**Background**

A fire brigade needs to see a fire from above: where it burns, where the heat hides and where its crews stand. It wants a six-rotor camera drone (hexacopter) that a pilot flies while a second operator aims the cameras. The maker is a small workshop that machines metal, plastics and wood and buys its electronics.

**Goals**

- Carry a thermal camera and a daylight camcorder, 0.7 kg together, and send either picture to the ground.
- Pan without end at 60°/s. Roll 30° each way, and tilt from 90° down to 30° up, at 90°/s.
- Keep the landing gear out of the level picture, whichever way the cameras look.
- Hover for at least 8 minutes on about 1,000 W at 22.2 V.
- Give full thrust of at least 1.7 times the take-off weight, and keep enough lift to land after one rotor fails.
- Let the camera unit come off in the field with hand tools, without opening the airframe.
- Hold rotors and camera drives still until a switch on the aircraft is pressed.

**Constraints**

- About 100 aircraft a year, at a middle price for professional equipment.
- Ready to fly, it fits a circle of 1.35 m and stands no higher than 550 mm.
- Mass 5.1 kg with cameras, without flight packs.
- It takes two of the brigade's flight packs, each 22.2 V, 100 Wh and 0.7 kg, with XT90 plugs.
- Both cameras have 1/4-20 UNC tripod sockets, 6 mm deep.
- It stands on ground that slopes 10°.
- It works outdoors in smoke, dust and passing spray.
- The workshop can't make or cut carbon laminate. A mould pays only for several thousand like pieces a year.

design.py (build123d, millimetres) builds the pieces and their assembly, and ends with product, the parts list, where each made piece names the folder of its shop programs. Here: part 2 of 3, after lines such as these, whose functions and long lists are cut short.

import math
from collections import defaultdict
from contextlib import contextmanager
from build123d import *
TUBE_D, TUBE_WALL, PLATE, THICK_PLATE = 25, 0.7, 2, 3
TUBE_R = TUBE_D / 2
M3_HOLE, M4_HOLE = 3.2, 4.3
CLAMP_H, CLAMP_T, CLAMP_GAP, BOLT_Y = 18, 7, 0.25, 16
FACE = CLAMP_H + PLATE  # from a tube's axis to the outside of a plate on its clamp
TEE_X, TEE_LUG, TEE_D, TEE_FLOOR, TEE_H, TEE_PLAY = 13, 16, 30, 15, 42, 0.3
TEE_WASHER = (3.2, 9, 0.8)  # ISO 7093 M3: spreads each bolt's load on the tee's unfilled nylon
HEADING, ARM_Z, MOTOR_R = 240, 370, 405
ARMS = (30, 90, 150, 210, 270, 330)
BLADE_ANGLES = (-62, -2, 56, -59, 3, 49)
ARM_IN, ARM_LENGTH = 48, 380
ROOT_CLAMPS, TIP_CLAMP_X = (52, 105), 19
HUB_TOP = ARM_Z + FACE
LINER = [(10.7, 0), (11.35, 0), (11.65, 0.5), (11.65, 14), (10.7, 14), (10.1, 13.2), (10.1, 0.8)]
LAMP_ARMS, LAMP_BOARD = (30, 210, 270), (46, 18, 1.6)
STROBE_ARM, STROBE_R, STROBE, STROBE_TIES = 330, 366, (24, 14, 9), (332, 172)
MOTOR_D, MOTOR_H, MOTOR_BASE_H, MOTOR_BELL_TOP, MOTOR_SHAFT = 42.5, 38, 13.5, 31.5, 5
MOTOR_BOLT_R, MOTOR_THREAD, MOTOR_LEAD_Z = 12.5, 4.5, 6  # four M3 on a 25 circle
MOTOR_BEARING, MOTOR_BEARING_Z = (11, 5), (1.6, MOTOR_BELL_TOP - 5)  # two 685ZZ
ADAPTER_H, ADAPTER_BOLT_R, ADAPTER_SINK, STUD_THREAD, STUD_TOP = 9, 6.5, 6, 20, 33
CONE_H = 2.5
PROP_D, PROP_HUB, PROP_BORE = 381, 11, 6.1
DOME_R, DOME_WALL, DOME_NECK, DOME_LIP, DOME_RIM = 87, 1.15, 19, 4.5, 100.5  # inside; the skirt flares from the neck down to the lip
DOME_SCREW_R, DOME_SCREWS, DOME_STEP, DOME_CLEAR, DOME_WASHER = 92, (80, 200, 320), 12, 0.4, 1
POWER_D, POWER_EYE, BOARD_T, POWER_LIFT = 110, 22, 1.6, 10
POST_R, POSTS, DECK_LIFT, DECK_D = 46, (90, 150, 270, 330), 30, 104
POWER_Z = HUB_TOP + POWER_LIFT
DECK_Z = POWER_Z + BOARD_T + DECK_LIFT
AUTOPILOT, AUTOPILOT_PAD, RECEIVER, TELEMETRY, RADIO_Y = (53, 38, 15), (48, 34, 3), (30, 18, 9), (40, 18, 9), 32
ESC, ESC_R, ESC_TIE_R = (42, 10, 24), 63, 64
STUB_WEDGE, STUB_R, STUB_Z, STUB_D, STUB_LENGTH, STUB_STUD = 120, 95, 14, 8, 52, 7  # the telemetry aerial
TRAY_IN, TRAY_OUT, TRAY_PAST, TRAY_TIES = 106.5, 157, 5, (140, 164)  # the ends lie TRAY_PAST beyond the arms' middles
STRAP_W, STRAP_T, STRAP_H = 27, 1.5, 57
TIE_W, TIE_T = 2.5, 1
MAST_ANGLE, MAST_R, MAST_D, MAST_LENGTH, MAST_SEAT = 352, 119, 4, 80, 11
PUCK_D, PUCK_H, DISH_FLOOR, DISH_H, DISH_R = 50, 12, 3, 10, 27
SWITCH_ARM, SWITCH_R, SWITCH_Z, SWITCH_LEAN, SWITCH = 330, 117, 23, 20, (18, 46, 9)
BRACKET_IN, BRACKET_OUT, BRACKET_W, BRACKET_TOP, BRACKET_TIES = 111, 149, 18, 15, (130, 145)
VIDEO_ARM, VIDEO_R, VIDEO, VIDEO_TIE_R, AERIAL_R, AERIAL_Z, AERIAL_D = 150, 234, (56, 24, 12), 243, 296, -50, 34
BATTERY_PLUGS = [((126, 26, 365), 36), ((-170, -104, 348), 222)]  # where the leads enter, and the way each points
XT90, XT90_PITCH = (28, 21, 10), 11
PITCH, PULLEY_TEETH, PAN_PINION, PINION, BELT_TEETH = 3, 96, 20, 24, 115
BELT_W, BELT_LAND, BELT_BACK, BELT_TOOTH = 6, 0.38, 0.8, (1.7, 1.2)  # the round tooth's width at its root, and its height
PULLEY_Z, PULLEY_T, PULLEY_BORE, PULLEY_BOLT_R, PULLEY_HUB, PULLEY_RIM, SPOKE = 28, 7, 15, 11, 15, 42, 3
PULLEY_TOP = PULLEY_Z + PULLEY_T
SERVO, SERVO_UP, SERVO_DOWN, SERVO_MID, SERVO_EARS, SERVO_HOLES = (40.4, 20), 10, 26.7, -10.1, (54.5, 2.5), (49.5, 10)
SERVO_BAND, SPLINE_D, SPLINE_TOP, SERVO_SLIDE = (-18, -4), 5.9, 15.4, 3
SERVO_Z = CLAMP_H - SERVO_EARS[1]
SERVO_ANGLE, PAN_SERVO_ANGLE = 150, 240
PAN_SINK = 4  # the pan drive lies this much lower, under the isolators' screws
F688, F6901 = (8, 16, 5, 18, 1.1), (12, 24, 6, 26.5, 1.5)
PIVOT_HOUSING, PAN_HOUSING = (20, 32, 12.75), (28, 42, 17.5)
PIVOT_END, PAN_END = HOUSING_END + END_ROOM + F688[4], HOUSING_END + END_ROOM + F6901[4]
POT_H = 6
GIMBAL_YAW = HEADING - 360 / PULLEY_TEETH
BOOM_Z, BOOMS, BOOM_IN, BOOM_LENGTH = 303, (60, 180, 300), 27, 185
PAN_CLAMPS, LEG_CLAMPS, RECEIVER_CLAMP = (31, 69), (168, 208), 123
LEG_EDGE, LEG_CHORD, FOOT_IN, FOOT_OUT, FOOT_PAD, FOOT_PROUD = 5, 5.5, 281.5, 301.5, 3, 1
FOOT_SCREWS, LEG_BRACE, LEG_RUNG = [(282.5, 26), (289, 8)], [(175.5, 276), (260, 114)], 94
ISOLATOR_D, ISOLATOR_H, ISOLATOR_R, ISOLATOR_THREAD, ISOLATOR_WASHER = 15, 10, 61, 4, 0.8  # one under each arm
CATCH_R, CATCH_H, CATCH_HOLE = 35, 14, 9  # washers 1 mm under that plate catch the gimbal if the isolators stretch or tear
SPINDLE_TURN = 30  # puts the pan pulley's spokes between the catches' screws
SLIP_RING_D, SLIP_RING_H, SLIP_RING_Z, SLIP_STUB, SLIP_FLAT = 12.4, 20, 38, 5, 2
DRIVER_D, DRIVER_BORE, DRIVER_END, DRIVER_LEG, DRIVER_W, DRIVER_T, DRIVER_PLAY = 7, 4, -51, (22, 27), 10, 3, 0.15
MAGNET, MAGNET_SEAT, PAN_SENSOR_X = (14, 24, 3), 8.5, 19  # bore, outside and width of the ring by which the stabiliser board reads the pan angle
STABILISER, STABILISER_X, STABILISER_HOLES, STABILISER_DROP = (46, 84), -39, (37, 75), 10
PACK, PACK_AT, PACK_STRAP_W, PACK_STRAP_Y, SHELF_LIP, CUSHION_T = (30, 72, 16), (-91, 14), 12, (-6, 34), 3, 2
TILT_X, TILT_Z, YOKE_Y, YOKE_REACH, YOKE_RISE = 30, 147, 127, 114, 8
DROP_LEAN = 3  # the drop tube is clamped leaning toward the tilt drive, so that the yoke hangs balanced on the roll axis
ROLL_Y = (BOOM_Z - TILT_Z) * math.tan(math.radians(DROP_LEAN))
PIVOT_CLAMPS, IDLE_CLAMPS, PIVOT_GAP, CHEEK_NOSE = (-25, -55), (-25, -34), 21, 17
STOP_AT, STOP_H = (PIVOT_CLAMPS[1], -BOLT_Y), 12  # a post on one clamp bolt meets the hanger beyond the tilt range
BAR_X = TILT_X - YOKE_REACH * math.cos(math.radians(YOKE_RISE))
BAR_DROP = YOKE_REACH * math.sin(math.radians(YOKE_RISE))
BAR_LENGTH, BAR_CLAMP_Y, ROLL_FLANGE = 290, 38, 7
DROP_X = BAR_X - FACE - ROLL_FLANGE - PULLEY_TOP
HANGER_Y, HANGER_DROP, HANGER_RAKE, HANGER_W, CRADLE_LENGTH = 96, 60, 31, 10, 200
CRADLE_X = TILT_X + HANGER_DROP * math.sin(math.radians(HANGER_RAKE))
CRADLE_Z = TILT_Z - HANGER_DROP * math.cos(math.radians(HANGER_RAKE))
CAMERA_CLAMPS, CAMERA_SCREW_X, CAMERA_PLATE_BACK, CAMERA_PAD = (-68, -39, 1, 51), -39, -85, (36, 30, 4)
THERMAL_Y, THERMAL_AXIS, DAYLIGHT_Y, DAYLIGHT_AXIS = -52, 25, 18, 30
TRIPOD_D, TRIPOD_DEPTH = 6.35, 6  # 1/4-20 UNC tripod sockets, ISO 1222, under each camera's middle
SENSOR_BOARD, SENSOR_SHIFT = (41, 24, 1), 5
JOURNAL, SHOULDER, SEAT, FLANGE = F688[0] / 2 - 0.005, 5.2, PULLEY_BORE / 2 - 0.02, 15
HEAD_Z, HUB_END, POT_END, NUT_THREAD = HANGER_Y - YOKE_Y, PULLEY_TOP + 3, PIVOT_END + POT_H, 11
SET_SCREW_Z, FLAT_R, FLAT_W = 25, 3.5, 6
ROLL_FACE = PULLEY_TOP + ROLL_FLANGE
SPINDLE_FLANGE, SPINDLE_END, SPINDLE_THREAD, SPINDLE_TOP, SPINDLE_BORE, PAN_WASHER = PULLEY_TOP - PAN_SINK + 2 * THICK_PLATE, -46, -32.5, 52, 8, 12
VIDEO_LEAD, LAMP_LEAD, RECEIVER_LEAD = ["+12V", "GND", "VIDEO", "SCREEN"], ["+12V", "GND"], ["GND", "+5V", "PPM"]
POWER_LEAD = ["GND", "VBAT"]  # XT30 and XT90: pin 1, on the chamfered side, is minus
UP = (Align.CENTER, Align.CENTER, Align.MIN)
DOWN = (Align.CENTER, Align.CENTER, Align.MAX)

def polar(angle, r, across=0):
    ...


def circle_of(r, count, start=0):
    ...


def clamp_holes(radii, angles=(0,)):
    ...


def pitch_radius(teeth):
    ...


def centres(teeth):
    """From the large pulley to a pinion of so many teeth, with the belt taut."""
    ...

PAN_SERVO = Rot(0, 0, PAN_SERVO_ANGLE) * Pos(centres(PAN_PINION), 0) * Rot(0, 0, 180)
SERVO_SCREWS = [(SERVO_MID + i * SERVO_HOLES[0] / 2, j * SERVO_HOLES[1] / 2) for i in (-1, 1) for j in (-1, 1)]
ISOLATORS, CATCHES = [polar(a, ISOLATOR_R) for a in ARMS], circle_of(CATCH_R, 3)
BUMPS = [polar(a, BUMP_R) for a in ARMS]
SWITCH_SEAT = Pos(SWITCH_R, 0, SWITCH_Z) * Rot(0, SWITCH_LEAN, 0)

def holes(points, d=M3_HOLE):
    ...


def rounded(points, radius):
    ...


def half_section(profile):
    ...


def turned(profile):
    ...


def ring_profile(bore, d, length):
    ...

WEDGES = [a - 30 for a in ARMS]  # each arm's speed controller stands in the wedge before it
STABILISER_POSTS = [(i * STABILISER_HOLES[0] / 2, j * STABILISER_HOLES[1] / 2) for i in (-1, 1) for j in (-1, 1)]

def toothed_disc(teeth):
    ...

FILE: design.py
def make_telemetry_aerial():
    """A helical stub along x, on an elbow with an M6 stud."""
    with BuildPart() as aerial:
        with Locations(Pos(0, 0, STUB_Z) * Rot(0, 90, 0)):
            Cylinder(STUB_D / 2, STUB_LENGTH, align=UP)
        fillet(aerial.edges().sort_by(Axis.X)[-1], 2)
        Cylinder(STUB_D / 2 + 1, STUB_Z + STUB_D / 2 + 1, align=UP)
        Cylinder(3, STUB_STUD, align=DOWN)
    return aerial.part


def make_battery_plug():
    """XT90, with its pins toward +x; minus lies on the chamfered side, toward +y."""
    length, width, thick = XT90
    with BuildPart() as plug:
        with BuildSketch(Plane.YZ) as section:
            Rectangle(width, thick)
            chamfer(section.vertices().group_by(Axis.X)[-1], 3)
        extrude(amount=length)
        with BuildSketch(Plane.YZ.offset(length)) as mouth:
            Rectangle(width - 2, thick - 2)
            chamfer(mouth.vertices().group_by(Axis.X)[-1], 2.4)
        extrude(amount=-10, mode=Mode.SUBTRACT)
        with Locations((10, -1, thick / 2), (10, -1, -thick / 2)):
            Box(12, 10, 1, mode=Mode.SUBTRACT)  # finger grips
        with Locations(*[(length - 6, s * XT90_PITCH / 2, 0) for s in (-1, 1)]):
            Cylinder(2.25, 10, rotation=(0, 90, 0))
    return plug.part


def band(inside, width=TIE_W, thick=TIE_T, head=None):
    """A closed band round a section in the yz plane; head: where a cable tie's ratchet sits."""
    with BuildPart() as loop:
        with BuildSketch(Plane.YZ):
            add(inside)
            offset(amount=thick)
            add(inside, mode=Mode.SUBTRACT)
        extrude(amount=width / 2, both=True)
        if head:
            with Locations((0, *head)):
                Box(4.7, 4.4, 3.6)
    return loop.part


def round_tube(*corners):
    """The section that a tie draws round a tube and what lies on it, whose corners run from +y to -y."""
    def touch(point, way):
        return polar(math.degrees(math.atan2(point[1], point[0]) + way * math.acos(TUBE_R / math.hypot(*point))), TUBE_R)
    with BuildSketch(mode=Mode.PRIVATE) as section:
        with BuildLine():
            Polyline(touch(corners[0], -1), *corners, touch(corners[-1], 1))
            ThreePointArc(touch(corners[-1], 1), (0, -TUBE_R), touch(corners[0], -1))
        make_face()
    return section.sketch


def oblong(width, low, high):
    return rounded([(-width / 2, low), (width / 2, low), (width / 2, high), (-width / 2, high)], 0.1)


def make_tray_tie():
    return band(round_tube((TRAY_PAST, TUBE_R + PLATE), (-TUBE_R, TUBE_R + PLATE)), head=(0, -TUBE_R - 2))


def make_bracket_tie():
    return band(round_tube((BRACKET_W / 2, BRACKET_TOP), (-BRACKET_W / 2, BRACKET_TOP)), head=(0, -TUBE_R - 2))


def make_transmitter_tie():
    top = TUBE_R + VIDEO[2]
    return band(round_tube((VIDEO[1] / 2, top), (-VIDEO[1] / 2, top)), head=(-9, top + 2))


def make_controller_tie():
    return band(oblong(ESC[1], -PLATE, ESC[2]), head=(0, ESC[2] + 2))


PUCK_TIE_X = 8


def make_puck_tie():
    half = math.sqrt(DISH_R ** 2 - (PUCK_TIE_X - TIE_W / 2) ** 2)
    side = [(half, 0), (half, DISH_H), (half - 2.5, DISH_FLOOR + PUCK_H - 1), (half - 5, DISH_FLOOR + PUCK_H)]
    return band(rounded(side + [(-y, z) for y, z in side[::-1]], 0.5), head=(half + 2.4, 4))


def make_pack_strap():
    return band(oblong(PACK[0], -PACK[2] - CUSHION_T, PLATE), PACK_STRAP_W)


def make_battery_strap():
    """An empty hook-and-loop strap round the tray, with its buckle on top."""
    half = (TRAY_OUT - TRAY_IN) / 2
    with BuildSketch() as inside:
        with BuildLine():
            Polyline((-half, 22), (-half, 0), (half, 0), (half + 3, 22))
            Spline((half + 3, 22), (half - 4, STRAP_H - 9), (3, STRAP_H), (6 - half, STRAP_H - 11), (-half, 22), tangents=((0.1, 1), (0, -1)))
        make_face()
    with BuildPart() as strap:
        add(band(inside.sketch, STRAP_W, STRAP_T))
        with Locations((0, 3, STRAP_H + 2.3)):
            Box(STRAP_W + 4, 10, 3.5)
    return strap.part


def make_servo_case():
    with BuildPart() as servo:
        with BuildSketch(Plane.XY.offset(-SERVO_DOWN)):
            with Locations((SERVO_MID, 0)):
                RectangleRounded(*SERVO, 1)
        extrude(amount=SERVO_DOWN + SERVO_UP)
        with BuildSketch():
            with Locations((SERVO_MID, 0)):
                RectangleRounded(SERVO_EARS[0], SERVO[1], 1.6)
            holes(SERVO_SCREWS, 3.4)
        extrude(amount=SERVO_EARS[1])
        with Locations((0, 0, SERVO_UP)):
            Cylinder(6.5, 1.6, align=UP)
            Cylinder(SPLINE_D / 2 + 0.03, 16, mode=Mode.SUBTRACT)
        add(make_servo_band(), mode=Mode.SUBTRACT)
    return servo.part


def make_servo_band():
    """The case's aluminium middle."""
    with BuildPart() as middle:
        with BuildSketch(Plane.XY.offset(SERVO_BAND[0])):
            with Locations((SERVO_MID, 0)):
                RectangleRounded(*SERVO, 1)
                Rectangle(SERVO[0] - 3, SERVO[1] - 3, mode=Mode.SUBTRACT)
        extrude(amount=SERVO_BAND[1] - SERVO_BAND[0])
    return middle.part


def spline_section():
    """The standard 25-tooth servo spline."""
    Polygon(*[polar(k * 360 / 50, SPLINE_D / 2 - 0.02 - 0.25 * (k % 2)) for k in range(50)], align=None)


def make_servo_output():
    with BuildPart() as output:
        with Locations((0, 0, SERVO_UP - 7.9)):
            Cylinder(SPLINE_D / 2, 9.6, align=UP)
        with BuildSketch(Plane.XY.offset(SERVO_UP)):
            spline_section()
        extrude(amount=SPLINE_TOP - SERVO_UP)
        with Locations((0, 0, SPLINE_TOP)):
            Cylinder(1.5, 5, align=DOWN, mode=Mode.SUBTRACT)
    return output.part


PINION_FLANGE = 0.7


def pinion(teeth):
    """In the servo's frame."""
    low = PULLEY_Z - SERVO_Z
    with BuildPart() as wheel:
        with BuildSketch(Plane.XY.offset(low)):
            add(toothed_disc(teeth))
        extrude(amount=PULLEY_T)
        with Locations((0, 0, low - PINION_FLANGE), (0, 0, low + PULLEY_T)):
            Cylinder(pitch_radius(teeth) + 1.5, PINION_FLANGE, align=UP)
        with BuildSketch():
            spline_section()
        extrude(amount=SPLINE_TOP, mode=Mode.SUBTRACT)
        Cylinder(M3_HOLE / 2, 60, mode=Mode.SUBTRACT)
    return wheel.part


def make_pinion():
    return pinion(PINION)


def make_pan_pinion():
    return pinion(PAN_PINION)


def belt(teeth):
    """Round the large pulley at the origin and a pinion on +x."""
    r1, r2, c = pitch_radius(PULLEY_TEETH), pitch_radius(teeth), centres(teeth)
    leave = math.acos((r1 - r2) / c)
    wrap, run = r1 * (math.pi - leave), c * math.sin(leave)

    def point(s, out):
        """s along the upper half from the large pulley's far side, out beyond the pitch line."""
        if s < wrap:
            return polar(180 - math.degrees(s / r1), r1 + out)
        if s < wrap + run:
            return polar(math.degrees(leave), r1 + out, wrap - s)
        x, y = polar(math.degrees(leave - (s - wrap - run) / r2), r2 + out)
        return c + x, y
    tooth = [(-BELT_TOOTH[0] / 2, 0), (0, BELT_TOOTH[1]), (BELT_TOOTH[0] / 2, 0)]
    upper = [[point(k * PITCH + u, 0.02 - BELT_LAND - deep) for u, deep in tooth] for k in range(BELT_TEETH // 2 + 1)]
    arcs = [[(x, -y) for x, y in arc[::-1]] for arc in upper[:0:-1]] + upper
    (x1, y1), (x2, y2) = point(wrap, BELT_BACK), point(wrap + run, BELT_BACK)
    with BuildPart() as loop:
        with BuildSketch():
            with BuildLine():
                ThreePointArc((x1, y1), (-r1 - BELT_BACK, 0), (x1, -y1))
                Line((x1, -y1), (x2, -y2))
                ThreePointArc((x2, -y2), (c + r2 + BELT_BACK, 0), (x2, y2))
                Line((x2, y2), (x1, y1))
            make_face()
            with BuildLine():
                for arc, following in zip(arcs, arcs[1:] + arcs[:1]):
                    ThreePointArc(*arc)
                    Line(arc[-1], following[0])
            make_face(mode=Mode.SUBTRACT)
        extrude(amount=BELT_W / 2, both=True)
    return loop.part


def make_belt():
    return belt(PINION)


def make_pan_belt():
    return belt(PAN_PINION)


def race_split(bearing):
    return bearing[0] + (bearing[1] - bearing[0]) / 3


def inner_ring(bearing):
    """The flanged face lies at z = 0, the bearing above it."""
    return turned(ring_profile(bearing[0], race_split(bearing), bearing[2]))


def outer_ring(bearing):
    _, d, width, flange, lip = bearing
    r = race_split(bearing) / 2 + 0.03
    return turned([(r, 0.3), (d / 2 - 1, 0.3), (d / 2 - 1, 0), (flange / 2, 0), (flange / 2, lip), (d / 2, lip), (d / 2, width), (d / 2 - 1, width), (d / 2 - 1, width - 0.3), (r, width - 0.3)])


def make_potentiometer_case():
    """Stands on a cheek, over the bearing's flange."""
    with BuildPart() as pot:
        revolve(half_section([(10.2, 0), (16, 0), (16, POT_H), (SHOULDER + 0.05, POT_H), (SHOULDER + 0.05, 1.2), (10.2, 1.2)]), Axis.Z)
        with Locations((-16, 0, 0)):
            Box(8, 10, POT_H, align=UP)  # the leads' outlet
        with Locations(*circle_of(PIVOT_HOUSING[2], 3)):
            Cylinder(M3_HOLE / 2, POT_H, align=UP, mode=Mode.SUBTRACT)
    return pot.part


def make_potentiometer_rotor():
    return turned(ring_profile(F688[0], 2 * SHOULDER, POT_H))


def make_slip_ring_case():
    return turned([(2.55, 0), (SLIP_RING_D / 2, 0), (SLIP_RING_D / 2, SLIP_RING_H), (0, SLIP_RING_H), (0, 15), (3.55, 15), (3.55, 2), (2.55, 2)])


def make_slip_ring_rotor():
    with BuildPart() as rotor:
        revolve(half_section([(0, -SLIP_STUB), (SLIP_STUB / 2, -SLIP_STUB), (SLIP_STUB / 2, 2.05), (3.5, 2.05), (3.5, 14.95), (0, 14.95)]), Axis.Z)
        with Locations((SLIP_FLAT, 0, 0)):
            Box(1, SLIP_STUB, SLIP_STUB, align=(Align.MIN, Align.CENTER, Align.MAX), mode=Mode.SUBTRACT)
    return rotor.part


def make_isolator():
    r, deep = ISOLATOR_D / 2, ISOLATOR_THREAD
    lower = [(0, deep), (2, deep), (2, 0), (r, 0)]
    return turned(lower + [(x, ISOLATOR_H - z) for x, z in lower[::-1]])


def along_view(profile, height):
    """A lens barrel: (radius, x) about the optical axis."""
    with Locations(Pos(0, 0, height) * Rot(0, 90, 0)):
        add(profile)


THERMAL_BACK, THERMAL_FRONT, THERMAL_LENS = -31, 22, 68  # from the tripod socket
LENS_MOUNT_D, LENS_MOUNT_X = 34, THERMAL_FRONT - 5  # M34 x 0.5
DAYLIGHT_BACK, DAYLIGHT_FRONT, DAYLIGHT_LENS = -65, 44, 73  # the cameras' backs balance the cradle


def make_thermal_camera():
    with BuildPart() as camera:
        with BuildSketch(Plane.YZ.offset(THERMAL_BACK)):
            with Locations((0, THERMAL_AXIS)):
                RectangleRounded(2 * THERMAL_AXIS, 2 * THERMAL_AXIS, 6)
        extrude(amount=THERMAL_FRONT - THERMAL_BACK)
        chamfer(camera.edges().group_by(Axis.X)[-1] + camera.edges().group_by(Axis.X)[0], 1.5)
        with Locations(Pos(LENS_MOUNT_X - 1, 0, THERMAL_AXIS) * Rot(0, 90, 0)):
            Cylinder(LENS_MOUNT_D / 2, THERMAL_FRONT, align=UP, mode=Mode.SUBTRACT)
        Cylinder(TRIPOD_D / 2, TRIPOD_DEPTH, align=UP, mode=Mode.SUBTRACT)
    return camera.part


def make_thermal_lens():
    front = THERMAL_LENS
    barrel = turned([(0, LENS_MOUNT_X), (LENS_MOUNT_D / 2, LENS_MOUNT_X), (LENS_MOUNT_D / 2, THERMAL_FRONT),
                     (25, THERMAL_FRONT), (25, 36), (23, 38), (23, 52), (21, 54), (21, front - 1), (20, front), (18, front), (13, front - 5), (0, front - 5)])
    with BuildPart() as lens:
        along_view(barrel, THERMAL_AXIS)
    return lens.part


def make_thermal_window():
    glass = turned([(0, THERMAL_LENS - 5), (13, THERMAL_LENS - 5), (12.5, THERMAL_LENS - 4), (7, THERMAL_LENS - 2.6), (0, THERMAL_LENS - 2)])
    with BuildPart() as window:
        along_view(glass, THERMAL_AXIS)
    return window.part


def make_daylight_camera():
    front = DAYLIGHT_LENS
    barrel = turned([(0, 28), (29, 28), (29, 56), (26, 60), (26, 64), (27, 64), (27, front), (24.5, front), (24.5, front - 5), (0, front - 5)])
    with BuildPart() as camera:
        with BuildSketch(Plane.YZ.offset(DAYLIGHT_BACK)) as section:
            Rectangle(60, DAYLIGHT_AXIS + 30, align=(Align.CENTER, Align.MIN))
            fillet(section.vertices().group_by(Axis.Y)[-1], 24)
            fillet(section.vertices().group_by(Axis.Y)[0], 10)
        extrude(amount=DAYLIGHT_FRONT - DAYLIGHT_BACK)
        fillet(camera.edges().group_by(Axis.X)[0], 4)
        along_view(barrel, DAYLIGHT_AXIS)
        with BuildSketch(Plane.XY.offset(DAYLIGHT_AXIS + 24)):
            with Locations((40, 0)):
                RectangleRounded(44, 22, 5)  # microphone and lamp
        extrude(amount=7.5)
        with BuildSketch(Plane.XZ.offset(-29)):
            with Locations((-7, 26)):
                RectangleRounded(76, 38, 5)  # the folded screen
        extrude(amount=-6)
        with BuildSketch(Plane.YZ.offset(DAYLIGHT_BACK)):
            with Locations((6, 28)):
                RectangleRounded(32, 44, 4)  # battery adapter
        extrude(amount=-10)
        Cylinder(TRIPOD_D / 2, TRIPOD_DEPTH, align=UP, mode=Mode.SUBTRACT)
    return camera.part


def make_daylight_window():
    glass = turned([(0, DAYLIGHT_LENS - 5), (24.5, DAYLIGHT_LENS - 5), (24.5, DAYLIGHT_LENS - 3), (0, DAYLIGHT_LENS - 3)])
    with BuildPart() as window:
        along_view(glass, DAYLIGHT_AXIS)
    return window.part


# ---------------------------------------------------------------- standard parts

def screw(d, length, head, key):
    """head: its outline as (radius, z) from the bearing face up."""
    top = head[-1][1]
    with BuildPart() as piece:
        revolve(half_section([(0, -length), (0.38 * d, -length), (d / 2, 0.12 * d - length), (d / 2, 0), *head, (0, top)]), Axis.Z)
        with BuildSketch(Plane.XY.offset(top)):
            RegularPolygon(key / 2, 6, major_radius=False)
        extrude(amount=-0.55 * top, mode=Mode.SUBTRACT)
    return piece.part


def cap_screw(length, d=3, head=5.5, key=2.5):
    return screw(d, length, [(head / 2, 0), (head / 2, 0.9 * d), (head / 2 - 0.08 * d, d)], key)


def button_screw(length):
    return screw(3, length, [(2.85, 0), (2.85, 0.3), (2.3, 1.05), (1.3, 1.65)], 2)


def make_isolator_screw():
    return screw(4, 6, [(3.8, 0), (3.8, 0.35), (3.1, 1.4), (1.7, 2.2)], 2.5)


def make_set_screw():
    with BuildPart() as piece:
        Cylinder(1.5, 4, align=DOWN)
        with BuildSketch():
            RegularPolygon(0.75, 6, major_radius=False)
        extrude(amount=-1.5, mode=Mode.SUBTRACT)
    return piece.part


def nut(d, flats, high, collar=0):
    with BuildPart() as piece:
        with BuildSketch():
            RegularPolygon(flats / 2, 6, major_radius=False)
        extrude(amount=high)
        if collar:
            with Locations((0, 0, high)):
                Cone(0.47 * flats, 0.4 * flats, collar, align=UP)
        Cylinder(d / 2, high + collar, align=UP, mode=Mode.SUBTRACT)
    return piece.part


def make_deck_standoff():
    with BuildPart() as piece:
        with BuildSketch():
            RegularPolygon(2.75, 6, major_radius=False, rotation=30)
        extrude(amount=DECK_LIFT)
        revolve(half_section([(0, 0), (1.175, 0), (1.175, -0.75), (1.5, -0.75), (1.5, -5.7), (1.2, -6), (0, -6)]), Axis.Z)
        with Locations((0, 0, DECK_LIFT)):
            Cylinder(1.5, 6, align=DOWN, mode=Mode.SUBTRACT)
    return piece.part


# ---------------------------------------------------------------- where each copy stands, in the order of assembly

PLACES, BODIES, JOINS, GROUPS, STEPS = defaultdict(list), defaultdict(list, frame=[]), [], [], [[]]
JOINTS, COUPLES, DRIVES = [], [], []
WORLD, FLIP = Location(), Rot(180, 0, 0)
X, Y, Z = Vector(1, 0, 0), Vector(0, 1, 0), Vector(0, 0, 1)


def frame(x_dir, z_dir, origin=(0, 0, 0)):
    return Plane(origin, x_dir, z_dir).location


def at(place, x=0, y=0, z=0):
    return [round(v, 3) for v in (place * Pos(x, y, z)).position]


def way(place, direction):
    return [round(v, 6) for v in (place * Pos(direction)).position - place.position]


def arm_frame(angle):
    return Pos(0, 0, ARM_Z) * Rot(0, 0, angle)


GIMBAL = Rot(0, 0, GIMBAL_YAW)
PAN = GIMBAL * Pos(0, 0, BOOM_Z)
DROP = PAN * Pos(DROP_X, 0) * Rot(DROP_LEAN, 0, 0)
ROLL = GIMBAL * frame(-Z, X, (DROP_X, ROLL_Y, TILT_Z)) * Rot(0, 0, DROP_LEAN)  # a pivot's z is its axis, and its tube lies toward -x
YOKE = GIMBAL * Pos(TILT_X, 0, TILT_Z) * Rot(0, -YOKE_RISE, 0)
TILT_DRIVEN, TILT_IDLE = (YOKE * frame(X, s * Y, (0, s * YOKE_Y, 0)) for s in (1, -1))
HANGERS = GIMBAL * Pos(TILT_X, 0, TILT_Z) * Rot(0, -HANGER_RAKE, 0)
CRADLE = GIMBAL * Pos(CRADLE_X, 0, CRADLE_Z)
THERMAL, DAYLIGHT = (CRADLE * Pos(CAMERA_SCREW_X, y, FACE + CAMERA_PAD[2]) for y in (THERMAL_Y, DAYLIGHT_Y))
DECK = Pos(0, 0, DECK_Z + PLATE) * Rot(0, 0, HEADING)
MAST = Rot(0, 0, MAST_ANGLE) * Pos(MAST_R, 0, HUB_TOP)
MAST_TOP = MAST * Pos(0, 0, MAST_SEAT + MAST_LENGTH)
STUB = arm_frame(STUB_WEDGE) * Pos(STUB_R, 0, -CLAMP_H)


def place_copy(piece, place, body):
    PLACES[piece].append(place)
    BODIES[body].append(name := f"{piece}-{len(PLACES[piece])}")
    return name


def place_of(name):
    piece, _, number = name.rpartition("-")
    return PLACES[piece][int(number) - 1]


def step(names, place, direction=Z, travel=50):
    STEPS[-1].append({"put": names, "from": way(place, direction), "travel": travel})
    return names


def fit(piece, places, body, direction=Z, travel=50):
    """One step: copies of a piece that come from the same side, which is given in the first one's own frame."""
    return step([place_copy(piece, p, body) for p in places], places[0], direction, travel)


def fit_one(piece, place, body, direction=Z, travel=50, **joined):
    name, = fit(piece, [place], body, direction, travel)
    JOINS.extend([name, other, how] for how, other in joined.items())
    return name


def fit_along(piece, place, body, *moves):
    """moves: its way out, from its place."""
    STEPS[-1].append({"put": [place_copy(piece, place, body)], "path": [way(WORLD, move) for move in moves]})


def wrap(piece, place, body, round_copies=(), how="tied"):
    name = place_copy(piece, place, body)
    STEPS[-1].append({"put": [name], "in_place": how})
    JOINS.extend([name, other, "tie"] for other in round_copies)
    return name


@contextmanager
def group(name, place, direction=Z, travel=60):
    """What is fitted inside the block is built aside, then put on as one."""
    STEPS.append([])
    yield
    GROUPS.append({"group": name, "steps": STEPS.pop()})
    step(["@" + name], place, direction, travel)


def screws(piece, place, points, z, body, down=False, travel=20):
    return fit(piece, [place * Pos(x, y, z) * (FLIP if down else WORLD) for x, y in points], body, Z, travel)


def halves(clamps, body, lower=False, travel=20):
    return fit("Clamp half", [c * FLIP if lower else c for c in clamps], body, Z, travel)


def clamp_on(clamps, body):
    for lower in (True, False):
        halves(clamps, body, lower)


def bolts(clamps, z, body, piece="Clamp bolt"):
    fit(piece, [c * Pos(0, y, z) for c in clamps for y in (-BOLT_Y, BOLT_Y)], body, Z, 55)


def nuts(clamps, z, body):
    fit("Lock nut M3", [c * Pos(0, y, -z) * FLIP for c in clamps for y in (-BOLT_Y, BOLT_Y)], body, Z, 10)


def thread_on(clamps, body):
    """The bolts go through the top plate first, and locate both halves of each clamp."""
    bolts(clamps, FACE, body)
    fit("Clamp half", clamps, body, -Z)
    halves(clamps, body, lower=True, travel=30)


def hinge(name, on, place, direction=Z, **more):
    JOINTS.append({"name": name, "type": "hinge", "on": on, "moves": name, "at": at(place), "axis": way(place, direction), **more})


def fit_bearings(kind, place, end, bearing, fixed, turning):
    housing = fit_one(f"{kind} housing", place, fixed)
    for side in (WORLD, FLIP):
        seat = place * side * Pos(0, 0, -end)
        outer, _ = step([place_copy(f"{kind} bearing outer", seat, fixed), place_copy(f"{kind} bearing inner", seat, turning)], seat, -Z, 20)
        JOINS.append([outer, housing, "press"])
        if side is WORLD:
            fit_one(f"{kind} spacer", seat * Pos(0, 0, bearing[2]), turning)


def fit_servo(axis, seat, wheel, body, sink=0):
    if sink:
        screws("Servo spacer", seat, SERVO_SCREWS, SERVO_EARS[1] + sink, body, down=True)
    case_copy, _, output = step([place_copy("Servo case", seat, body), place_copy("Servo band", seat, body), place_copy("Servo output", wheel, f"{axis} pinion")], seat, -Z, 30)
    screws("Button screw M3x14" if sink else "Button screw M3x10", seat, SERVO_SCREWS, 0, body, down=True)
    screws("Lock nut M3", seat, SERVO_SCREWS, SERVO_EARS[1] + sink + PLATE, body, travel=10)
    DRIVES.append({"joint": axis, "by": [case_copy, output], "rated": 2, "peak": 3, "speed": 60 if axis == "pan" else 90, "brake": False})  # the peak is set by the stabiliser board's current limit


def pinion_frame(line, teeth):
    """line: the large pulley's frame, with x toward the pinion. Half a pitch turns the pinion's grooves under the belt's teeth."""
    return line * Pos(centres(teeth), 0, SERVO_Z) * Rot(0, 0, 180 / teeth)


def fit_belt(axis, line, teeth, pulley, body):
    wheel = pinion_frame(line, teeth)
    pinion_piece, belt_piece = ("Pan pinion", "Pan belt") if axis == "pan" else ("Pinion", "Belt")
    small = fit_one(pinion_piece, wheel, f"{axis} pinion", Z, 10)
    screws("Button screw M3x8", wheel, [(0, 0)], PULLEY_TOP + PINION_FLANGE - SERVO_Z, f"{axis} pinion", travel=10)
    loop = wrap(belt_piece, line * Pos(0, 0, PULLEY_Z + PULLEY_T / 2), body, how="wound")  # endless: looped over the pinion, then slid onto the pulley
    hinge(f"{axis} pinion", body, wheel)
    COUPLES.append({"follows": f"{axis} pinion", "drive": axis, "between": [small, pulley], "belt": loop})


def fit_tee(name, seat, piece, body):
    """A tee with its bonded tube, clamped on another tube."""
    with group(name, seat):
        tee = fit_one("Tee", seat, body)
        fit_one(piece, seat * frame(Z, -X, (0, 0, TEE_FLOOR)), body, X, glue=tee)
    clamps = [seat * Pos(x, 0) for x in (-TEE_X, TEE_X)]
    halves(clamps, body, lower=True)
    screws("Tee washer", seat, clamp_holes((-TEE_X, TEE_X)), TEE_LUG, body)
    bolts(clamps, TEE_LUG + TEE_WASHER[2], body, "Tee bolt")
    nuts(clamps, CLAMP_H, body)


def fit_pivot(name, place, fixed, turning, servo_side=0):
    """Two cheeks with a bearing housing between them, on a tube's end. Gives the line of its belt."""
    clamps = [place * Pos(x, 0) * (WORLD if turning == "roll" else FLIP) for x in (PIVOT_CLAMPS if servo_side else IDLE_CLAMPS)]
    line = place * Rot(0, 0, servo_side * SERVO_ANGLE)
    clamp_on(clamps, fixed)
    with group(name, place, X, 110):
        fit_bearings("Pivot", place, PIVOT_END, F688, fixed, turning)
        if servo_side:
            with group(name + " servo", place):
                fit_one("Servo cheek", place * Pos(0, 0, CLAMP_H) if servo_side > 0 else place * Pos(0, 0, FACE) * FLIP, fixed)
                fit_servo(turning, place * Pos(*polar(servo_side * SERVO_ANGLE, centres(PINION)), SERVO_Z) * Rot(0, 0, 180), pinion_frame(line, PINION), fixed)
            screws("Button screw M3x6", place, circle_of(PIVOT_HOUSING[2], 3), FACE, fixed)
        for side in (FLIP,) if servo_side else (FLIP, WORLD):
            fit_one("Cheek" if servo_side else "Idle cheek", place * side * Pos(0, 0, CLAMP_H), fixed)
            if side is WORLD or servo_side < 0:  # the end that carries the potentiometer
                step([place_copy("Potentiometer case", place * side * Pos(0, 0, FACE), fixed), place_copy("Potentiometer rotor", place * side * Pos(0, 0, PIVOT_END), turning)], place * side)
                screws("Button screw M3x12", place * side, circle_of(PIVOT_HOUSING[2], 3), FACE + POT_H, fixed)
            else:
                screws("Button screw M3x6", place * side, circle_of(PIVOT_HOUSING[2], 3), FACE, fixed)
    stop, head = [STOP_AT] * (servo_side > 0), FACE if turning == "roll" else -FACE
    plain = [p for p in clamp_holes(PIVOT_CLAMPS if servo_side else IDLE_CLAMPS) if p not in stop]
    screws("Clamp bolt", place, plain, head, fixed, down=head < 0, travel=50)
    screws("Lock nut M3", place, plain, -head, fixed, down=head > 0, travel=10)
    if stop:
        screws("Long clamp bolt", place, stop, FACE, fixed, travel=55)
        screws("Stop post", place, stop, -FACE, fixed, down=True)
    return line


def shaft_nut(seat, body):
    fit_one("Washer M6", seat, body, Z, 15)
    fit_one("Lock nut M6", seat * Pos(0, 0, 1.6), body, Z, 15)


def fit_leg(angle):
    boom_frame, floor = PAN * Rot(0, 0, angle), GIMBAL * Rot(0, 0, angle)
    side = floor * Rot(90, 0, 0)  # x the radius, y the height
    clamps = [side * Pos(r, BOOM_Z) for r in LEG_CLAMPS]
    with group(f"leg {angle}", boom_frame, X):
        fit_one("Leg boom", boom_frame * Pos(BOOM_IN, 0), "pan")
        clamp_on(clamps, "pan")
        fit_one("Leg plate left", floor, "pan", Y)
        fit_one("Foot pad", side * Pos(0, 0, -FOOT_PAD / 2), "pan")
        fit_one("Leg plate right", floor, "pan", -Y)
        bolts(clamps, CLAMP_H + THICK_PLATE, "pan", "Long clamp bolt")
        nuts(clamps, CLAMP_H + THICK_PLATE, "pan")
        screws("Button screw M3x14", side, FOOT_SCREWS, FOOT_PAD / 2 + THICK_PLATE, "pan")
        screws("Lock nut M3", side, FOOT_SCREWS, -FOOT_PAD / 2 - THICK_PLATE, "pan", down=True)
        if angle == BOOMS[0]:  # the camera operator's receiver
            seat = side * Pos(RECEIVER_CLAMP, BOOM_Z)
            clamp_on([seat], "pan")
            plate = fit_one("Receiver plate", seat * Pos(0, 0, CLAMP_H), "pan")
            bolts([seat], FACE, "pan")
            nuts([seat], CLAMP_H, "pan")
            fit_one("Receiver", seat * Pos(-16, 0, FACE) * Rot(0, 0, -90), "pan", glue=plate)


def build_pan_stage():
    """The plates and clamps are joined with their nuts loose; the booms are pushed in flush, and tightened with the feet on a flat table."""
    clamps = [PAN * Rot(0, 0, a) * Pos(r, 0) for a in BOOMS for r in PAN_CLAMPS]
    posts, housing_screws = [(STABILISER_X + x, y) for x, y in STABILISER_POSTS], circle_of(PAN_HOUSING[2], 3)
    line, spindle_frame = PAN * Pos(0, 0, -PAN_SINK) * Rot(0, 0, PAN_SERVO_ANGLE), Pos(0, 0, BOOM_Z)
    hinge("pan", "frame", PAN)
    fit_one("Pan top plate", PAN * Pos(0, 0, CLAMP_H), "pan")
    fit_servo("pan", PAN * PAN_SERVO * Pos(0, 0, SERVO_Z - PAN_SINK), pinion_frame(line, PAN_PINION), "pan", PAN_SINK)
    with group("pan bearings", PAN, -Z):
        fit_bearings("Pan", PAN, PAN_END, F6901, "pan", "frame")
    screws("Button screw M3x6", PAN, housing_screws, FACE, "pan")
    thread_on(clamps, "pan")
    with group("pan bottom", PAN, -Z):
        fit_one("Pan bottom plate", PAN * Pos(0, 0, -FACE), "pan")
        screws("Spacer M3x10", PAN, posts, -FACE, "pan", down=True)
        screws("Button screw M3x6", PAN, posts, -CLAMP_H, "pan")
    screws("Button screw M3x6", PAN, housing_screws[1:], -FACE, "pan", down=True)
    nuts(clamps, FACE, "pan")
    for angle in BOOMS:
        fit_leg(angle)
    with group("spindle", PAN, Z, 90):
        flange = spindle_frame * Rot(0, 0, SPINDLE_TURN)
        spindle = fit_one("Pan spindle", flange, "frame")
        fit_one("Isolator plate", spindle_frame * Pos(0, 0, SPINDLE_FLANGE - THICK_PLATE), "frame", -Z, 90)
        fit_one("Pulley spacer", flange * Pos(0, 0, PULLEY_TOP - PAN_SINK), "frame", -Z, 90)
        pulley = fit_one("Large pulley", flange * Pos(0, 0, PULLEY_Z - PAN_SINK), "frame", -Z, 90)
        screws("Button screw M3x16", flange, circle_of(PULLEY_BOLT_R, 3), SPINDLE_FLANGE + 3, "frame")
        seat = GIMBAL * spindle_frame * Pos(0, 0, SLIP_RING_Z)
        ring, _ = step([place_copy("Slip ring case", seat, "frame"), place_copy("Slip ring rotor", seat, "pan")], seat)
        JOINS.append([ring, spindle, "glue"])
    under = spindle_frame * FLIP * Pos(0, 0, PAN_END)
    with group("pan magnet", under):
        collar = fit_one("Pan collar", under, "frame")
        fit_one("Pan magnet", under * Pos(0, 0, MAGNET_SEAT), "frame", glue=collar)
    for k in range(2):  # two thin nuts, locked against each other
        fit_one("Thin nut M12", under * Pos(0, 0, PAN_WASHER + 6 * k), "frame")
    fit_one("Slip ring driver", PAN, "pan", -Z, 90)
    screws("Button screw M3x10", PAN, housing_screws[:1], -FACE - DRIVER_T, "pan", down=True, travel=45)
    fit_belt("pan", line, PAN_PINION, pulley, "pan")


def build_roll_axis():
    hinge("roll", "pan", ROLL, range=[-30, 30])
    fit_tee("drop tube", DROP * FLIP, "Drop tube", "pan")
    line = fit_pivot("roll pivot", ROLL, "pan", "roll", -1)
    clamps = [GIMBAL * frame(Y, -X, (BAR_X, ROLL_Y + y, TILT_Z - BAR_DROP)) for y in (-BAR_CLAMP_Y, BAR_CLAMP_Y)]
    with group("roll shaft", ROLL, Z, 80):
        fit_one("Roll shaft", ROLL, "roll")
        fit_one("Roll plate", ROLL * Pos(0, 0, ROLL_FACE) * Rot(0, 0, -DROP_LEAN), "roll")
        bolts(clamps, FACE, "roll")
        pulley = fit_one("Large pulley", ROLL * Pos(0, 0, PULLEY_Z), "roll", -Z, 80)
        screws("Button screw M3x16", ROLL, circle_of(PULLEY_BOLT_R, 3), ROLL_FACE + PLATE, "roll")
    shaft_nut(ROLL * FLIP * Pos(0, 0, POT_END), "roll")
    fit_belt("roll", line, PINION, pulley, "pan")
    fit("Clamp half", clamps, "roll", -Z)
    with group("yoke", GIMBAL, X, 40):
        build_yoke()
    halves(clamps, "roll", lower=True, travel=30)
    nuts(clamps, CLAMP_H, "roll")

def build_yoke():
    hinge("tilt", "roll", YOKE, -Y, range=[-90, 30])
    fit_one("Roll bar", YOKE * frame(Y, Z, (-YOKE_REACH, -BAR_LENGTH / 2, 0)), "roll")
    for name, y in (("left side tube", YOKE_Y), ("right side tube", -YOKE_Y)):
        fit_tee(name, YOKE * frame(Y, X, (-YOKE_REACH, y, 0)), "Side tube", "roll")
    fit_pivot("idle pivot", TILT_IDLE, "roll", "tilt")
    fit_one("Tilt idle shaft", TILT_IDLE, "tilt", -Z, 70)
    shaft_nut(TILT_IDLE * Pos(0, 0, POT_END), "tilt")
    line = fit_pivot("tilt pivot", TILT_DRIVEN, "roll", "tilt", 1)
    fit_one("Tilt drive shaft", TILT_DRIVEN, "tilt", -Z, 80)
    with group("tilt pulley", TILT_DRIVEN):
        fit_one("Pulley hub", TILT_DRIVEN, "tilt")
        pulley = fit_one("Large pulley", TILT_DRIVEN * Pos(0, 0, PULLEY_Z), "tilt", -Z)
        screws("Button screw M3x10", TILT_DRIVEN, circle_of(PULLEY_BOLT_R, 3), HUB_END, "tilt")
    shaft_nut(TILT_DRIVEN * Pos(0, 0, HUB_END), "tilt")
    fit_one("Set screw", TILT_DRIVEN * frame(Y, X, (FLAT_R + 4, 0, SET_SCREW_Z)), "tilt", Z, 6)
    fit_belt("tilt", line, PINION, pulley, "roll")


def build_cradle():
    upper, lower = ([HANGERS * frame(Y, X, (0, y, z)) for y in (HANGER_Y, -HANGER_Y)] for z in (0, -HANGER_DROP))
    clamp_on(upper, "tilt")
    fit("Hanger", [c * Pos(0, -HANGER_DROP / 2, -FACE) for c in upper], "tilt", -Z, 15)
    with group("cameras", HANGERS, X, 30):
        fit_one("Cradle tube", CRADLE * frame(Y, Z, (0, -CRADLE_LENGTH / 2, 0)), "tilt")
        clamps = [CRADLE * frame(Y, Z, (0, y, 0)) for y in CAMERA_CLAMPS]
        clamp_on(lower, "tilt")
        clamp_on(clamps, "tilt")
        fit_one("Camera plate", CRADLE * Pos(0, 0, CLAMP_H), "tilt")
        bolts(clamps, FACE, "tilt")
        nuts(clamps, CLAMP_H, "tilt")
        fit("Camera pad", [seat * Pos(0, 0, -CAMERA_PAD[2]) for seat in (THERMAL, DAYLIGHT)], "tilt")
        step([place_copy(piece, THERMAL, "tilt") for piece in ("Thermal camera", "Thermal lens", "Thermal window")], THERMAL)
        step([place_copy(piece, DAYLIGHT, "tilt") for piece in ("Daylight camera", "Daylight window")], DAYLIGHT)
        JOINS.extend([["Thermal window-1", "Thermal lens-1", "glue"], ["Daylight window-1", "Daylight camera-1", "glue"]])  # cemented by the cameras' makers
        fit("Camera screw", [seat * Pos(0, 0, -CAMERA_PAD[2] - PLATE) * FLIP for seat in (THERMAL, DAYLIGHT)], "tilt")
    fit("Hanger", [c * Pos(0, -HANGER_DROP / 2, CLAMP_H) for c in upper], "tilt")
    fit_one("Sensor board", HANGERS * frame(Z, X, (FACE, SENSOR_SHIFT - HANGER_Y, 0)), "tilt")
    bolts(upper[:1] + lower, FACE, "tilt")
    bolts(upper[1:], FACE + SENSOR_BOARD[2], "tilt", "Sensor bolt")
    nuts(upper + lower, FACE, "tilt")


def build_gimbal_electrics():
    board = PAN * Pos(STABILISER_X, 0, -FACE - STABILISER_DROP) * FLIP
    fit_one("Stabiliser board", board, "pan", Z, 20)
    screws("Button screw M3x6", board, STABILISER_POSTS, BOARD_T, "pan", travel=30)
    shelf = PAN * Pos(*PACK_AT, -FACE) * FLIP
    fit_one("Pack cushion", shelf, "pan", Z, 20, glue="Pan bottom plate-1")
    pack = fit_one("Gimbal pack", shelf * Pos(0, 0, CUSHION_T), "pan", Z, 20)
    for y in PACK_STRAP_Y:
        wrap("Pack strap", PAN * Pos(PACK_AT[0], y, -FACE) * Rot(0, 0, 90), "pan", [pack, "Pan bottom plate-1"])


def motor_frame(angle):
    return arm_frame(angle) * Pos(MOTOR_R, 0, FACE)


def rotor_frame(k):
    return motor_frame(ARMS[k]) * Rot(0, 0, BLADE_ANGLES[k] - ARMS[k])


def fit_arm(k):
    arm, motor, rotor = arm_frame(ARMS[k]), motor_frame(ARMS[k]), f"rotor {k + 1}"
    clamps = [arm * Pos(MOTOR_R + x, 0) for x in (-TIP_CLAMP_X, TIP_CLAMP_X)]
    hinge(rotor, "frame", motor * Pos(0, 0, MOTOR_H / 2))
    with group(f"arm {k + 1}", arm, X, 70):
        arm_tube = fit_one("Arm tube", arm * Pos(ARM_IN, 0), "frame")
        fit_one("Mouth liner", arm * frame(Y, X, (ARM_IN + ARM_LENGTH - LINER[3][1], 0, 0)), "frame", glue=arm_tube)
        fit_one("Mouth liner", arm * frame(Y, -X, (ARM_IN + LINER[3][1], 0, 0)), "frame", glue=arm_tube)  # keeps the leads off the metal at the root too
        lower = halves(clamps, "frame", lower=True)
        halves(clamps, "frame")
        with group(f"motor {k + 1}", motor):
            base, bell, *_ = step([place_copy("Motor base", motor, "frame"), place_copy("Motor bell", rotor_frame(k), rotor), place_copy("Motor cap", rotor_frame(k), rotor),
                                   place_copy("Motor stator", motor, "frame"), *(place_copy("Motor bearing", motor * Pos(0, 0, z), "frame") for z in MOTOR_BEARING_Z)], motor)
            fit_one("Motor plate", motor * Pos(0, 0, -PLATE), "frame", -Z)
            screws("Button screw M3x6", motor, circle_of(MOTOR_BOLT_R, 4, 45), -PLATE, "frame", down=True)
        bolts(clamps, FACE, "frame")
        nuts(clamps, CLAMP_H, "frame")
        if ARMS[k] in LAMP_ARMS:
            lamp = fit_one("Lamp board", arm * Pos(MOTOR_R, 0, -CLAMP_H) * FLIP, "frame")
            JOINS.extend([lamp, half, "glue"] for half in lower)
        if ARMS[k] == STROBE_ARM:
            fit_one("Strobe", arm * Pos(STROBE_R, 0), "frame", -Z, glue=arm_tube)
    DRIVES.append({"joint": rotor, "by": [base, bell], "rated": 0.35, "peak": 0.5, "speed": 43200, "brake": False})  # hover at 5,100 rpm; 24 N at 7,200 rpm and 21 A


def build_airframe():
    """The hub is joined with its nuts loose; each arm is pushed in flush with its inner clamp, and tightened with the motors' shafts upright in a jig."""
    clamps = [arm_frame(a) * Pos(r, 0) for a in ARMS for r in ROOT_CLAMPS]
    posts, dome_posts = [polar(a, POST_R) for a in POSTS], [polar(a, DOME_SCREW_R) for a in DOME_SCREWS]
    under, floor = ARM_Z - FACE, ARM_Z - CLAMP_H
    with group("airframe", WORLD):
        fit_one("Hub top plate", Pos(0, 0, ARM_Z + CLAMP_H), "frame")
        screws("Spacer M3x10", WORLD, posts, HUB_TOP, "frame")
        screws("Spacer M3x12", WORLD, dome_posts, HUB_TOP, "frame")
        fit_one("Mast foot", MAST, "frame")
        screws("Button screw M3x6", WORLD, posts + dome_posts, ARM_Z + CLAMP_H, "frame", down=True)
        screws("Button screw M3x8", MAST, [(0, 0)], -PLATE, "frame", down=True)
        thread_on(clamps, "frame")
        with group("hub bottom", WORLD, -Z):
            bottom = fit_one("Hub bottom plate", Pos(0, 0, under), "frame")
            screws("Isolator", WORLD, ISOLATORS, under, "frame", down=True)
            screws("Washer M4", WORLD, ISOLATORS, floor, "frame")
            screws("Isolator screw", WORLD, ISOLATORS, floor + ISOLATOR_WASHER, "frame")
            screws("Spacer M3x14", WORLD, CATCHES, under, "frame", down=True)
            screws("Spacer M3x9", WORLD, BUMPS, under, "frame", down=True)
            screws("Button screw M3x8", WORLD, CATCHES + BUMPS, floor, "frame")
            for wedge, controller in zip(WEDGES, fit("Speed controller", [arm_frame(a) * Pos(ESC_R, 0, -CLAMP_H) for a in WEDGES], "frame")):
                wrap("Controller tie", arm_frame(wedge) * Pos(ESC_TIE_R, 0, -CLAMP_H), "frame", [controller, bottom])
            fit_one("Telemetry aerial", STUB, "frame")
            screws("Thin nut M6", STUB, [(0, 0)], -PLATE, "frame", down=True)
        nuts(clamps, FACE, "frame")
        for k in range(len(ARMS)):
            fit_arm(k)
    # These nine screws, all driven from below, and the slip ring's plug part the gimbal from the airframe
    for x, y in ISOLATORS:
        fit_along("Isolator screw", Pos(x, y, under - ISOLATOR_H - THICK_PLATE) * FLIP, "frame", -20 * Z, 200 * Vector(x, y).normalized())
    for x, y in CATCHES:
        seat, outward = Pos(x, y, under - CATCH_H - 1), Vector(x, y).normalized()
        fit_one("Catch washer", seat, "frame", outward, 18)
        fit_along("Button screw M3x6", seat * FLIP, "frame", -30 * Z, 20 * outward, -60 * Z, 150 * outward)  # between the pan pulley's spokes


def build_avionics():
    posts = [polar(a, POST_R) for a in POSTS]
    with group("power board", WORLD):  # the packs' leads are soldered into it on the bench
        fit_one("Power board", Pos(0, 0, POWER_Z), "frame")
    screws("Deck standoff", WORLD, posts, POWER_Z + BOARD_T, "frame")
    deck = fit_one("Avionics deck", Pos(0, 0, DECK_Z), "frame")
    screws("Button screw M3x6", WORLD, posts, DECK_Z + PLATE, "frame")
    pad = fit_one("Damping pad", DECK, "frame", glue=deck)
    fit_one("Flight controller", DECK * Pos(0, 0, AUTOPILOT_PAD[2]), "frame", glue=pad)
    fit_one("Receiver", DECK * Pos(0, RADIO_Y), "frame", glue=deck)
    fit_one("Telemetry radio", DECK * Pos(0, -RADIO_Y), "frame", glue=deck)


def arm_tube_at(angle):
    return f"Arm tube-{ARMS.index(angle % 360) + 1}"


def build_fittings():
    for heading in (HEADING, HEADING - 180):
        tray = fit_one("Battery tray", arm_frame(heading) * Pos(0, 0, TUBE_R), "frame")
        for side in (-1, 1):
            for r in TRAY_TIES:
                wrap("Tray tie", arm_frame(heading + 30 * side) * Pos(r, 0) * Rot(0, 0, 90 - 90 * side), "frame", [tray, arm_tube_at(heading + 30 * side)])
        wrap("Battery strap", arm_frame(heading) * Pos((TRAY_IN + TRAY_OUT) / 2, 0, TUBE_R) * Rot(0, 0, -90), "frame", [tray])

    mast = fit_one("Mast", MAST * Pos(0, 0, MAST_SEAT), "frame", glue="Mast foot-1")
    dish = fit_one("GPS dish", MAST_TOP, "frame", glue=mast)
    puck = fit_one("GPS puck", MAST_TOP * Pos(0, 0, DISH_FLOOR), "frame", glue=dish)
    for x in (-PUCK_TIE_X, PUCK_TIE_X):
        wrap("Puck tie", MAST_TOP * Rot(0, 0, HEADING - MAST_ANGLE) * Pos(x, 0), "frame", [puck, dish])

    arm = arm_frame(SWITCH_ARM)
    bracket = fit_one("Switch bracket", arm, "frame")
    for r in BRACKET_TIES:
        wrap("Bracket tie", arm * Pos(r, 0), "frame", [bracket, arm_tube_at(SWITCH_ARM)])
    fit_one("Safety switch", arm * SWITCH_SEAT, "frame", Z, 30, glue=bracket)

    arm = arm_frame(VIDEO_ARM)
    transmitter, _ = step([place_copy("Video transmitter", arm * Pos(VIDEO_R, 0, -TUBE_R) * FLIP, "frame"),
                           place_copy("Video aerial", arm * Pos(VIDEO_R + VIDEO[0] / 2, 0, -TUBE_R - VIDEO[2] / 2), "frame")], arm, -Z, 20)
    wrap("Transmitter tie", arm * Pos(VIDEO_TIE_R, 0) * FLIP, "frame", [transmitter, arm_tube_at(VIDEO_ARM)])
    for point, heading in BATTERY_PLUGS:
        fit_one("Battery plug", Pos(*point) * Rot(0, 0, heading), "frame", X, 20)


def build_dome_and_propellers():
    fit_one("Dome", Pos(0, 0, HUB_TOP), "frame", Z, 70)
    for piece, lift in (("Dome washer", 0), ("Dome screw", DOME_WASHER)):
        screws(piece, WORLD, [polar(a, DOME_SCREW_R) for a in DOME_SCREWS], HUB_TOP + DOME_STEP + DOME_WALL + lift, "frame")
    for k in range(len(ARMS)):
        seat, rotor = rotor_frame(k) * Pos(0, 0, MOTOR_H), f"rotor {k + 1}"
        fit_one("Propeller adapter", seat, rotor)
        screws("Adapter screw", seat, circle_of(ADAPTER_BOLT_R, 3), ADAPTER_H - ADAPTER_SINK, rotor)
        fit_one("Propeller CCW" if k % 2 else "Propeller CW", seat * Pos(0, 0, ADAPTER_H), rotor)
        fit_one("Cone washer", seat * Pos(0, 0, ADAPTER_H + PROP_HUB), rotor)
        fit_one("Lock nut M6", seat * Pos(0, 0, ADAPTER_H + PROP_HUB + CONE_H), rotor)


# ---------------------------------------------------------------- wiring
# VBAT   22.2 V from two matched flight packs in parallel: 45 A in the hover, 74 A at the rotors' rated torque, 126 A for seconds. An XT90 plug and AWG10 silicone
#        wire (51 A) for each pack, the power board, an XT30 plug for each 40 A speed controller, three AWG16 silicone leads (21 A) to each motor
#        It has no fuse, since a blown one would drop the aircraft; each converter has its own. The packs are charged as a pair and plugged within 0.2 V of each other
# +5V    converter on the power board, 1 A: flight controller, and through it GPS, receiver, telemetry radio and safety switch
# +12V   converter on the power board, 1 A: three lamp boards, strobe, video transmitter. The lights' plugs are JST GH and the throttles' JST PH, so they can't be swapped
# PACK   7.4 V from the gimbal's own pack, 4 A with all three servos at their limit and 10 A for moments; it parts into three fused branches on the stabiliser board:
# +7V4   10 A fuse and a transistor switch: three servos with their own drivers, each behind a resettable fuse and a shunt by which its current is limited
# +7V4_CAMERA  1 A fuse: the daylight camera
# +5V    1 A fuse and a converter that works down to 5.5 V: controller, operator's receiver, sensor board, pan angle sensor, two potentiometers, thermal camera

GIMBAL_BOARD, POWER_BOARD = "Stabiliser board-1", "Power board-1"
ARMS_IN, BOARD_IN = f"@arm {len(ARMS)}", "@power board"
TIED = TUBE_R + 1.4  # from a tube's axis to a thin lead that is tied to it


def end(copy, by, place, point, out, row=Y, **more):
    return {"on": copy, "by": by, "at": at(place, *point), "out": way(place, out), "row": way(place, row), **more}


def socket(board, ref, **more):
    return {"board": board, "ref": ref, **more}


def tie(copy, place, point, along):
    return {"tie": copy, "at": at(place, *point), "along": way(place, along)}


def dab(copy, place, point, along):
    return {"by": "glue", "on": copy, "at": at(place, *point), "along": way(place, along)}


def led(place, *points):
    return [at(place, *point) for point in points]


def wires(nets, start, finish, size, amps=0.1, first=1, colours=None):
    """Pin to pin; first: the start's pin for the first net."""
    def colour(net):
        return "black" if net == "GND" else "red" if net[0] == "+" or net == "VBAT" else "white"
    return [[net, f"{start}.{first + k}", f"{finish}.{k + 1}", f"{size} silicone {colours[k] if colours else colour(net)}", 0.02 if colour(net) == "white" and not colours else amps]
            for k, net in enumerate(nets)]


def camera_wires(nets, start, finish, size, amps, first=1):
    """Two supply wires, and the picture in its own coaxial cable."""
    cores = [[net, str(first + k), str(k + 1), colour, 0.02] for k, (net, colour) in enumerate(zip(nets[2:], ("yellow", "black")), 2)]
    return wires(nets[:2], start, finish, size, amps, first), [{"kind": "coax 75 ohm", "d": 1.2, "from": start, "to": finish, "cores": cores}]


def lead(name, after, start, finish, run, cores, holds=None, cables=(), **cover):
    return {"name": name, "after": after, "ends": {"a": start, "b": finish}, "holds": holds or {}, "runs": [{"via": ["a", *run, "b"], **cover}], "wires": cores, "cables": list(cables)}


def aerial_lead(name, after, start, finish, run, holds=None):
    return lead(name, after, start, finish, run, [], holds, [{"kind": "coax 50 ohm", "d": 1.13, "from": "a", "to": "b"}])


def aerial_tip(place, point, out, **more):
    """The last 31 mm of a receiver's coaxial lead have no screen."""
    return {"by": "open", "at": at(place, *point), "out": way(place, out), **more}


def root_tie(angle, side, r=86):
    return tie(arm_tube_at(angle), arm_frame(angle), (r, side * (TIED + 0.2), 0), -X)


def rotor_leads(k):
    arm, wedge, controller, n = arm_frame(ARMS[k]), arm_frame(WEDGES[k]), f"Speed controller-{k + 1}", k + 1
    tip, top = ARM_IN + ARM_LENGTH, ESC[2] - CLAMP_H
    phases, plugs = wires([f"{phase}{n}" for phase in "UVW"], "a", "b", "AWG16", 14.7, colours=["black"] * 3), (tip - 25, 0, 3)
    slack = [(tip - 68 - 10 * j, *polar(90 + 60 * j, 6)) for j in range(29)]  # loosely coiled, so that the bullets draw out of the mouth to be gripped
    motor = lead(f"Motor {n}", ARMS_IN,  # its own leads end in 3.5 mm bullets just inside the tube's mouth
                 end(f"Motor base-{n}", "lead", motor_frame(ARMS[k]), (MOTOR_D / 2 + 0.25, 0, MOTOR_LEAD_Z), X, pitch=3),
                 end(f"Arm tube-{n}", "bullet", arm, plugs, X, pitch=5, mates=f"Arm {n}.a"), [48, *led(arm, (tip + 11, 0, 15), (tip, 0, 4.5))], phases)
    extension = lead(f"Arm {n}", ARMS_IN, end(f"Arm tube-{n}", "bullet", arm, plugs, -X, pitch=5, mates=f"Motor {n}.b"),
                     end(controller, "lead", wedge, (ESC_R - ESC[0] / 2, 0, -4), -X, Z, pitch=4), [436, *led(arm, *slack, (ARM_IN + 14, 0, 0), (ARM_IN - 10, 0, 0), (26, -4, -1), (24, -12, -3))], phases, dressed=True)
    supply = lead(f"Controller {n}", BOARD_IN, end(controller, "lead", wedge, (81, 0, top), Z, pitch=4), socket(POWER_BOARD, f"J1{n}", keyed="reach"),
                  [38, *led(wedge, (83, 0, 24))], wires(POWER_LEAD, "a", "b", "AWG16", 12.3))
    throttle = lead(f"Throttle {n}", BOARD_IN, end(controller, "lead", wedge, (70, 2, top), Z, pitch=1.2), socket(POWER_BOARD, f"J2{n}", keyed="reach"),
                    [70, *led(wedge, (65, 9, 30), (58, 11, 50))], wires([f"PWM{n}", "GND"], "a", "b", "AWG26", 0.02), cover="bonded")
    return [motor, extension, supply, throttle]


def lamp_lead(k, angle):
    arm, tip = arm_frame(angle), ARM_IN + ARM_LENGTH
    path = [31, *led(arm, (tip + 7, 0, -14)), "mouth", 475, *led(arm, (ARM_IN + 60, 0, -9), (ARM_IN, 5, -5), (22, 3, 4), (7, 0, 25), (7, 0, 40), (12, 0, 47))]
    return lead(f"Lamp {k + 1}", ARMS_IN, socket(f"Lamp board-{k + 1}", "J1"), socket(POWER_BOARD, f"J3{k + 1}", after=BOARD_IN), path,
                wires(LAMP_LEAD, "a", "b", "AWG26", 0.05, colours=["white", "grey"]), {"mouth": dab(f"Mouth liner-{2 * ARMS.index(angle) + 1}", arm, (tip - 10, 0, -8.3), -X)})


def strobe_lead():
    arm, wedge = arm_frame(STROBE_ARM), arm_frame(STROBE_ARM + 30)
    holds = {name: tie(arm_tube_at(STROBE_ARM), arm, (r, 0, -TIED), -X) for name, r in zip(("outer", "inner"), STROBE_TIES)}
    holds["hub"] = tie(arm_tube_at(STROBE_ARM), arm, (78, *polar(-45, TIED)), -X)
    return lead("Strobe", BOARD_IN, end("Strobe-1", "lead", arm, (STROBE_R - STROBE[0] / 2, 0, -TUBE_R - 3), -X, pitch=1.2), socket(POWER_BOARD, "J34"),
                [22, "outer", 159, "inner", 106, *led(arm, (135, 10, -14), (108, 25, -10)), "hub", 92, *led(wedge, (66, -11, 24), (58, -13, 50))],
                wires(LAMP_LEAD, "a", "b", "AWG26", 0.05, colours=["grey", "black"]), holds)


def battery_lead(k, path, holds=None):
    """Its plug is soldered on once the lead hangs out of the hub."""
    plug = f"Battery plug-{k}"
    return lead(f"Battery {k}", POWER_BOARD, end(plug, "solder", place_of(plug), (0, 0, 0), -X, -Y, pitch=XT90_PITCH, after=plug), socket(POWER_BOARD, f"J{k}", out=[0, 0, 1]),
                path, wires(POWER_LEAD, "a", "b", "AWG10", 37), holds)
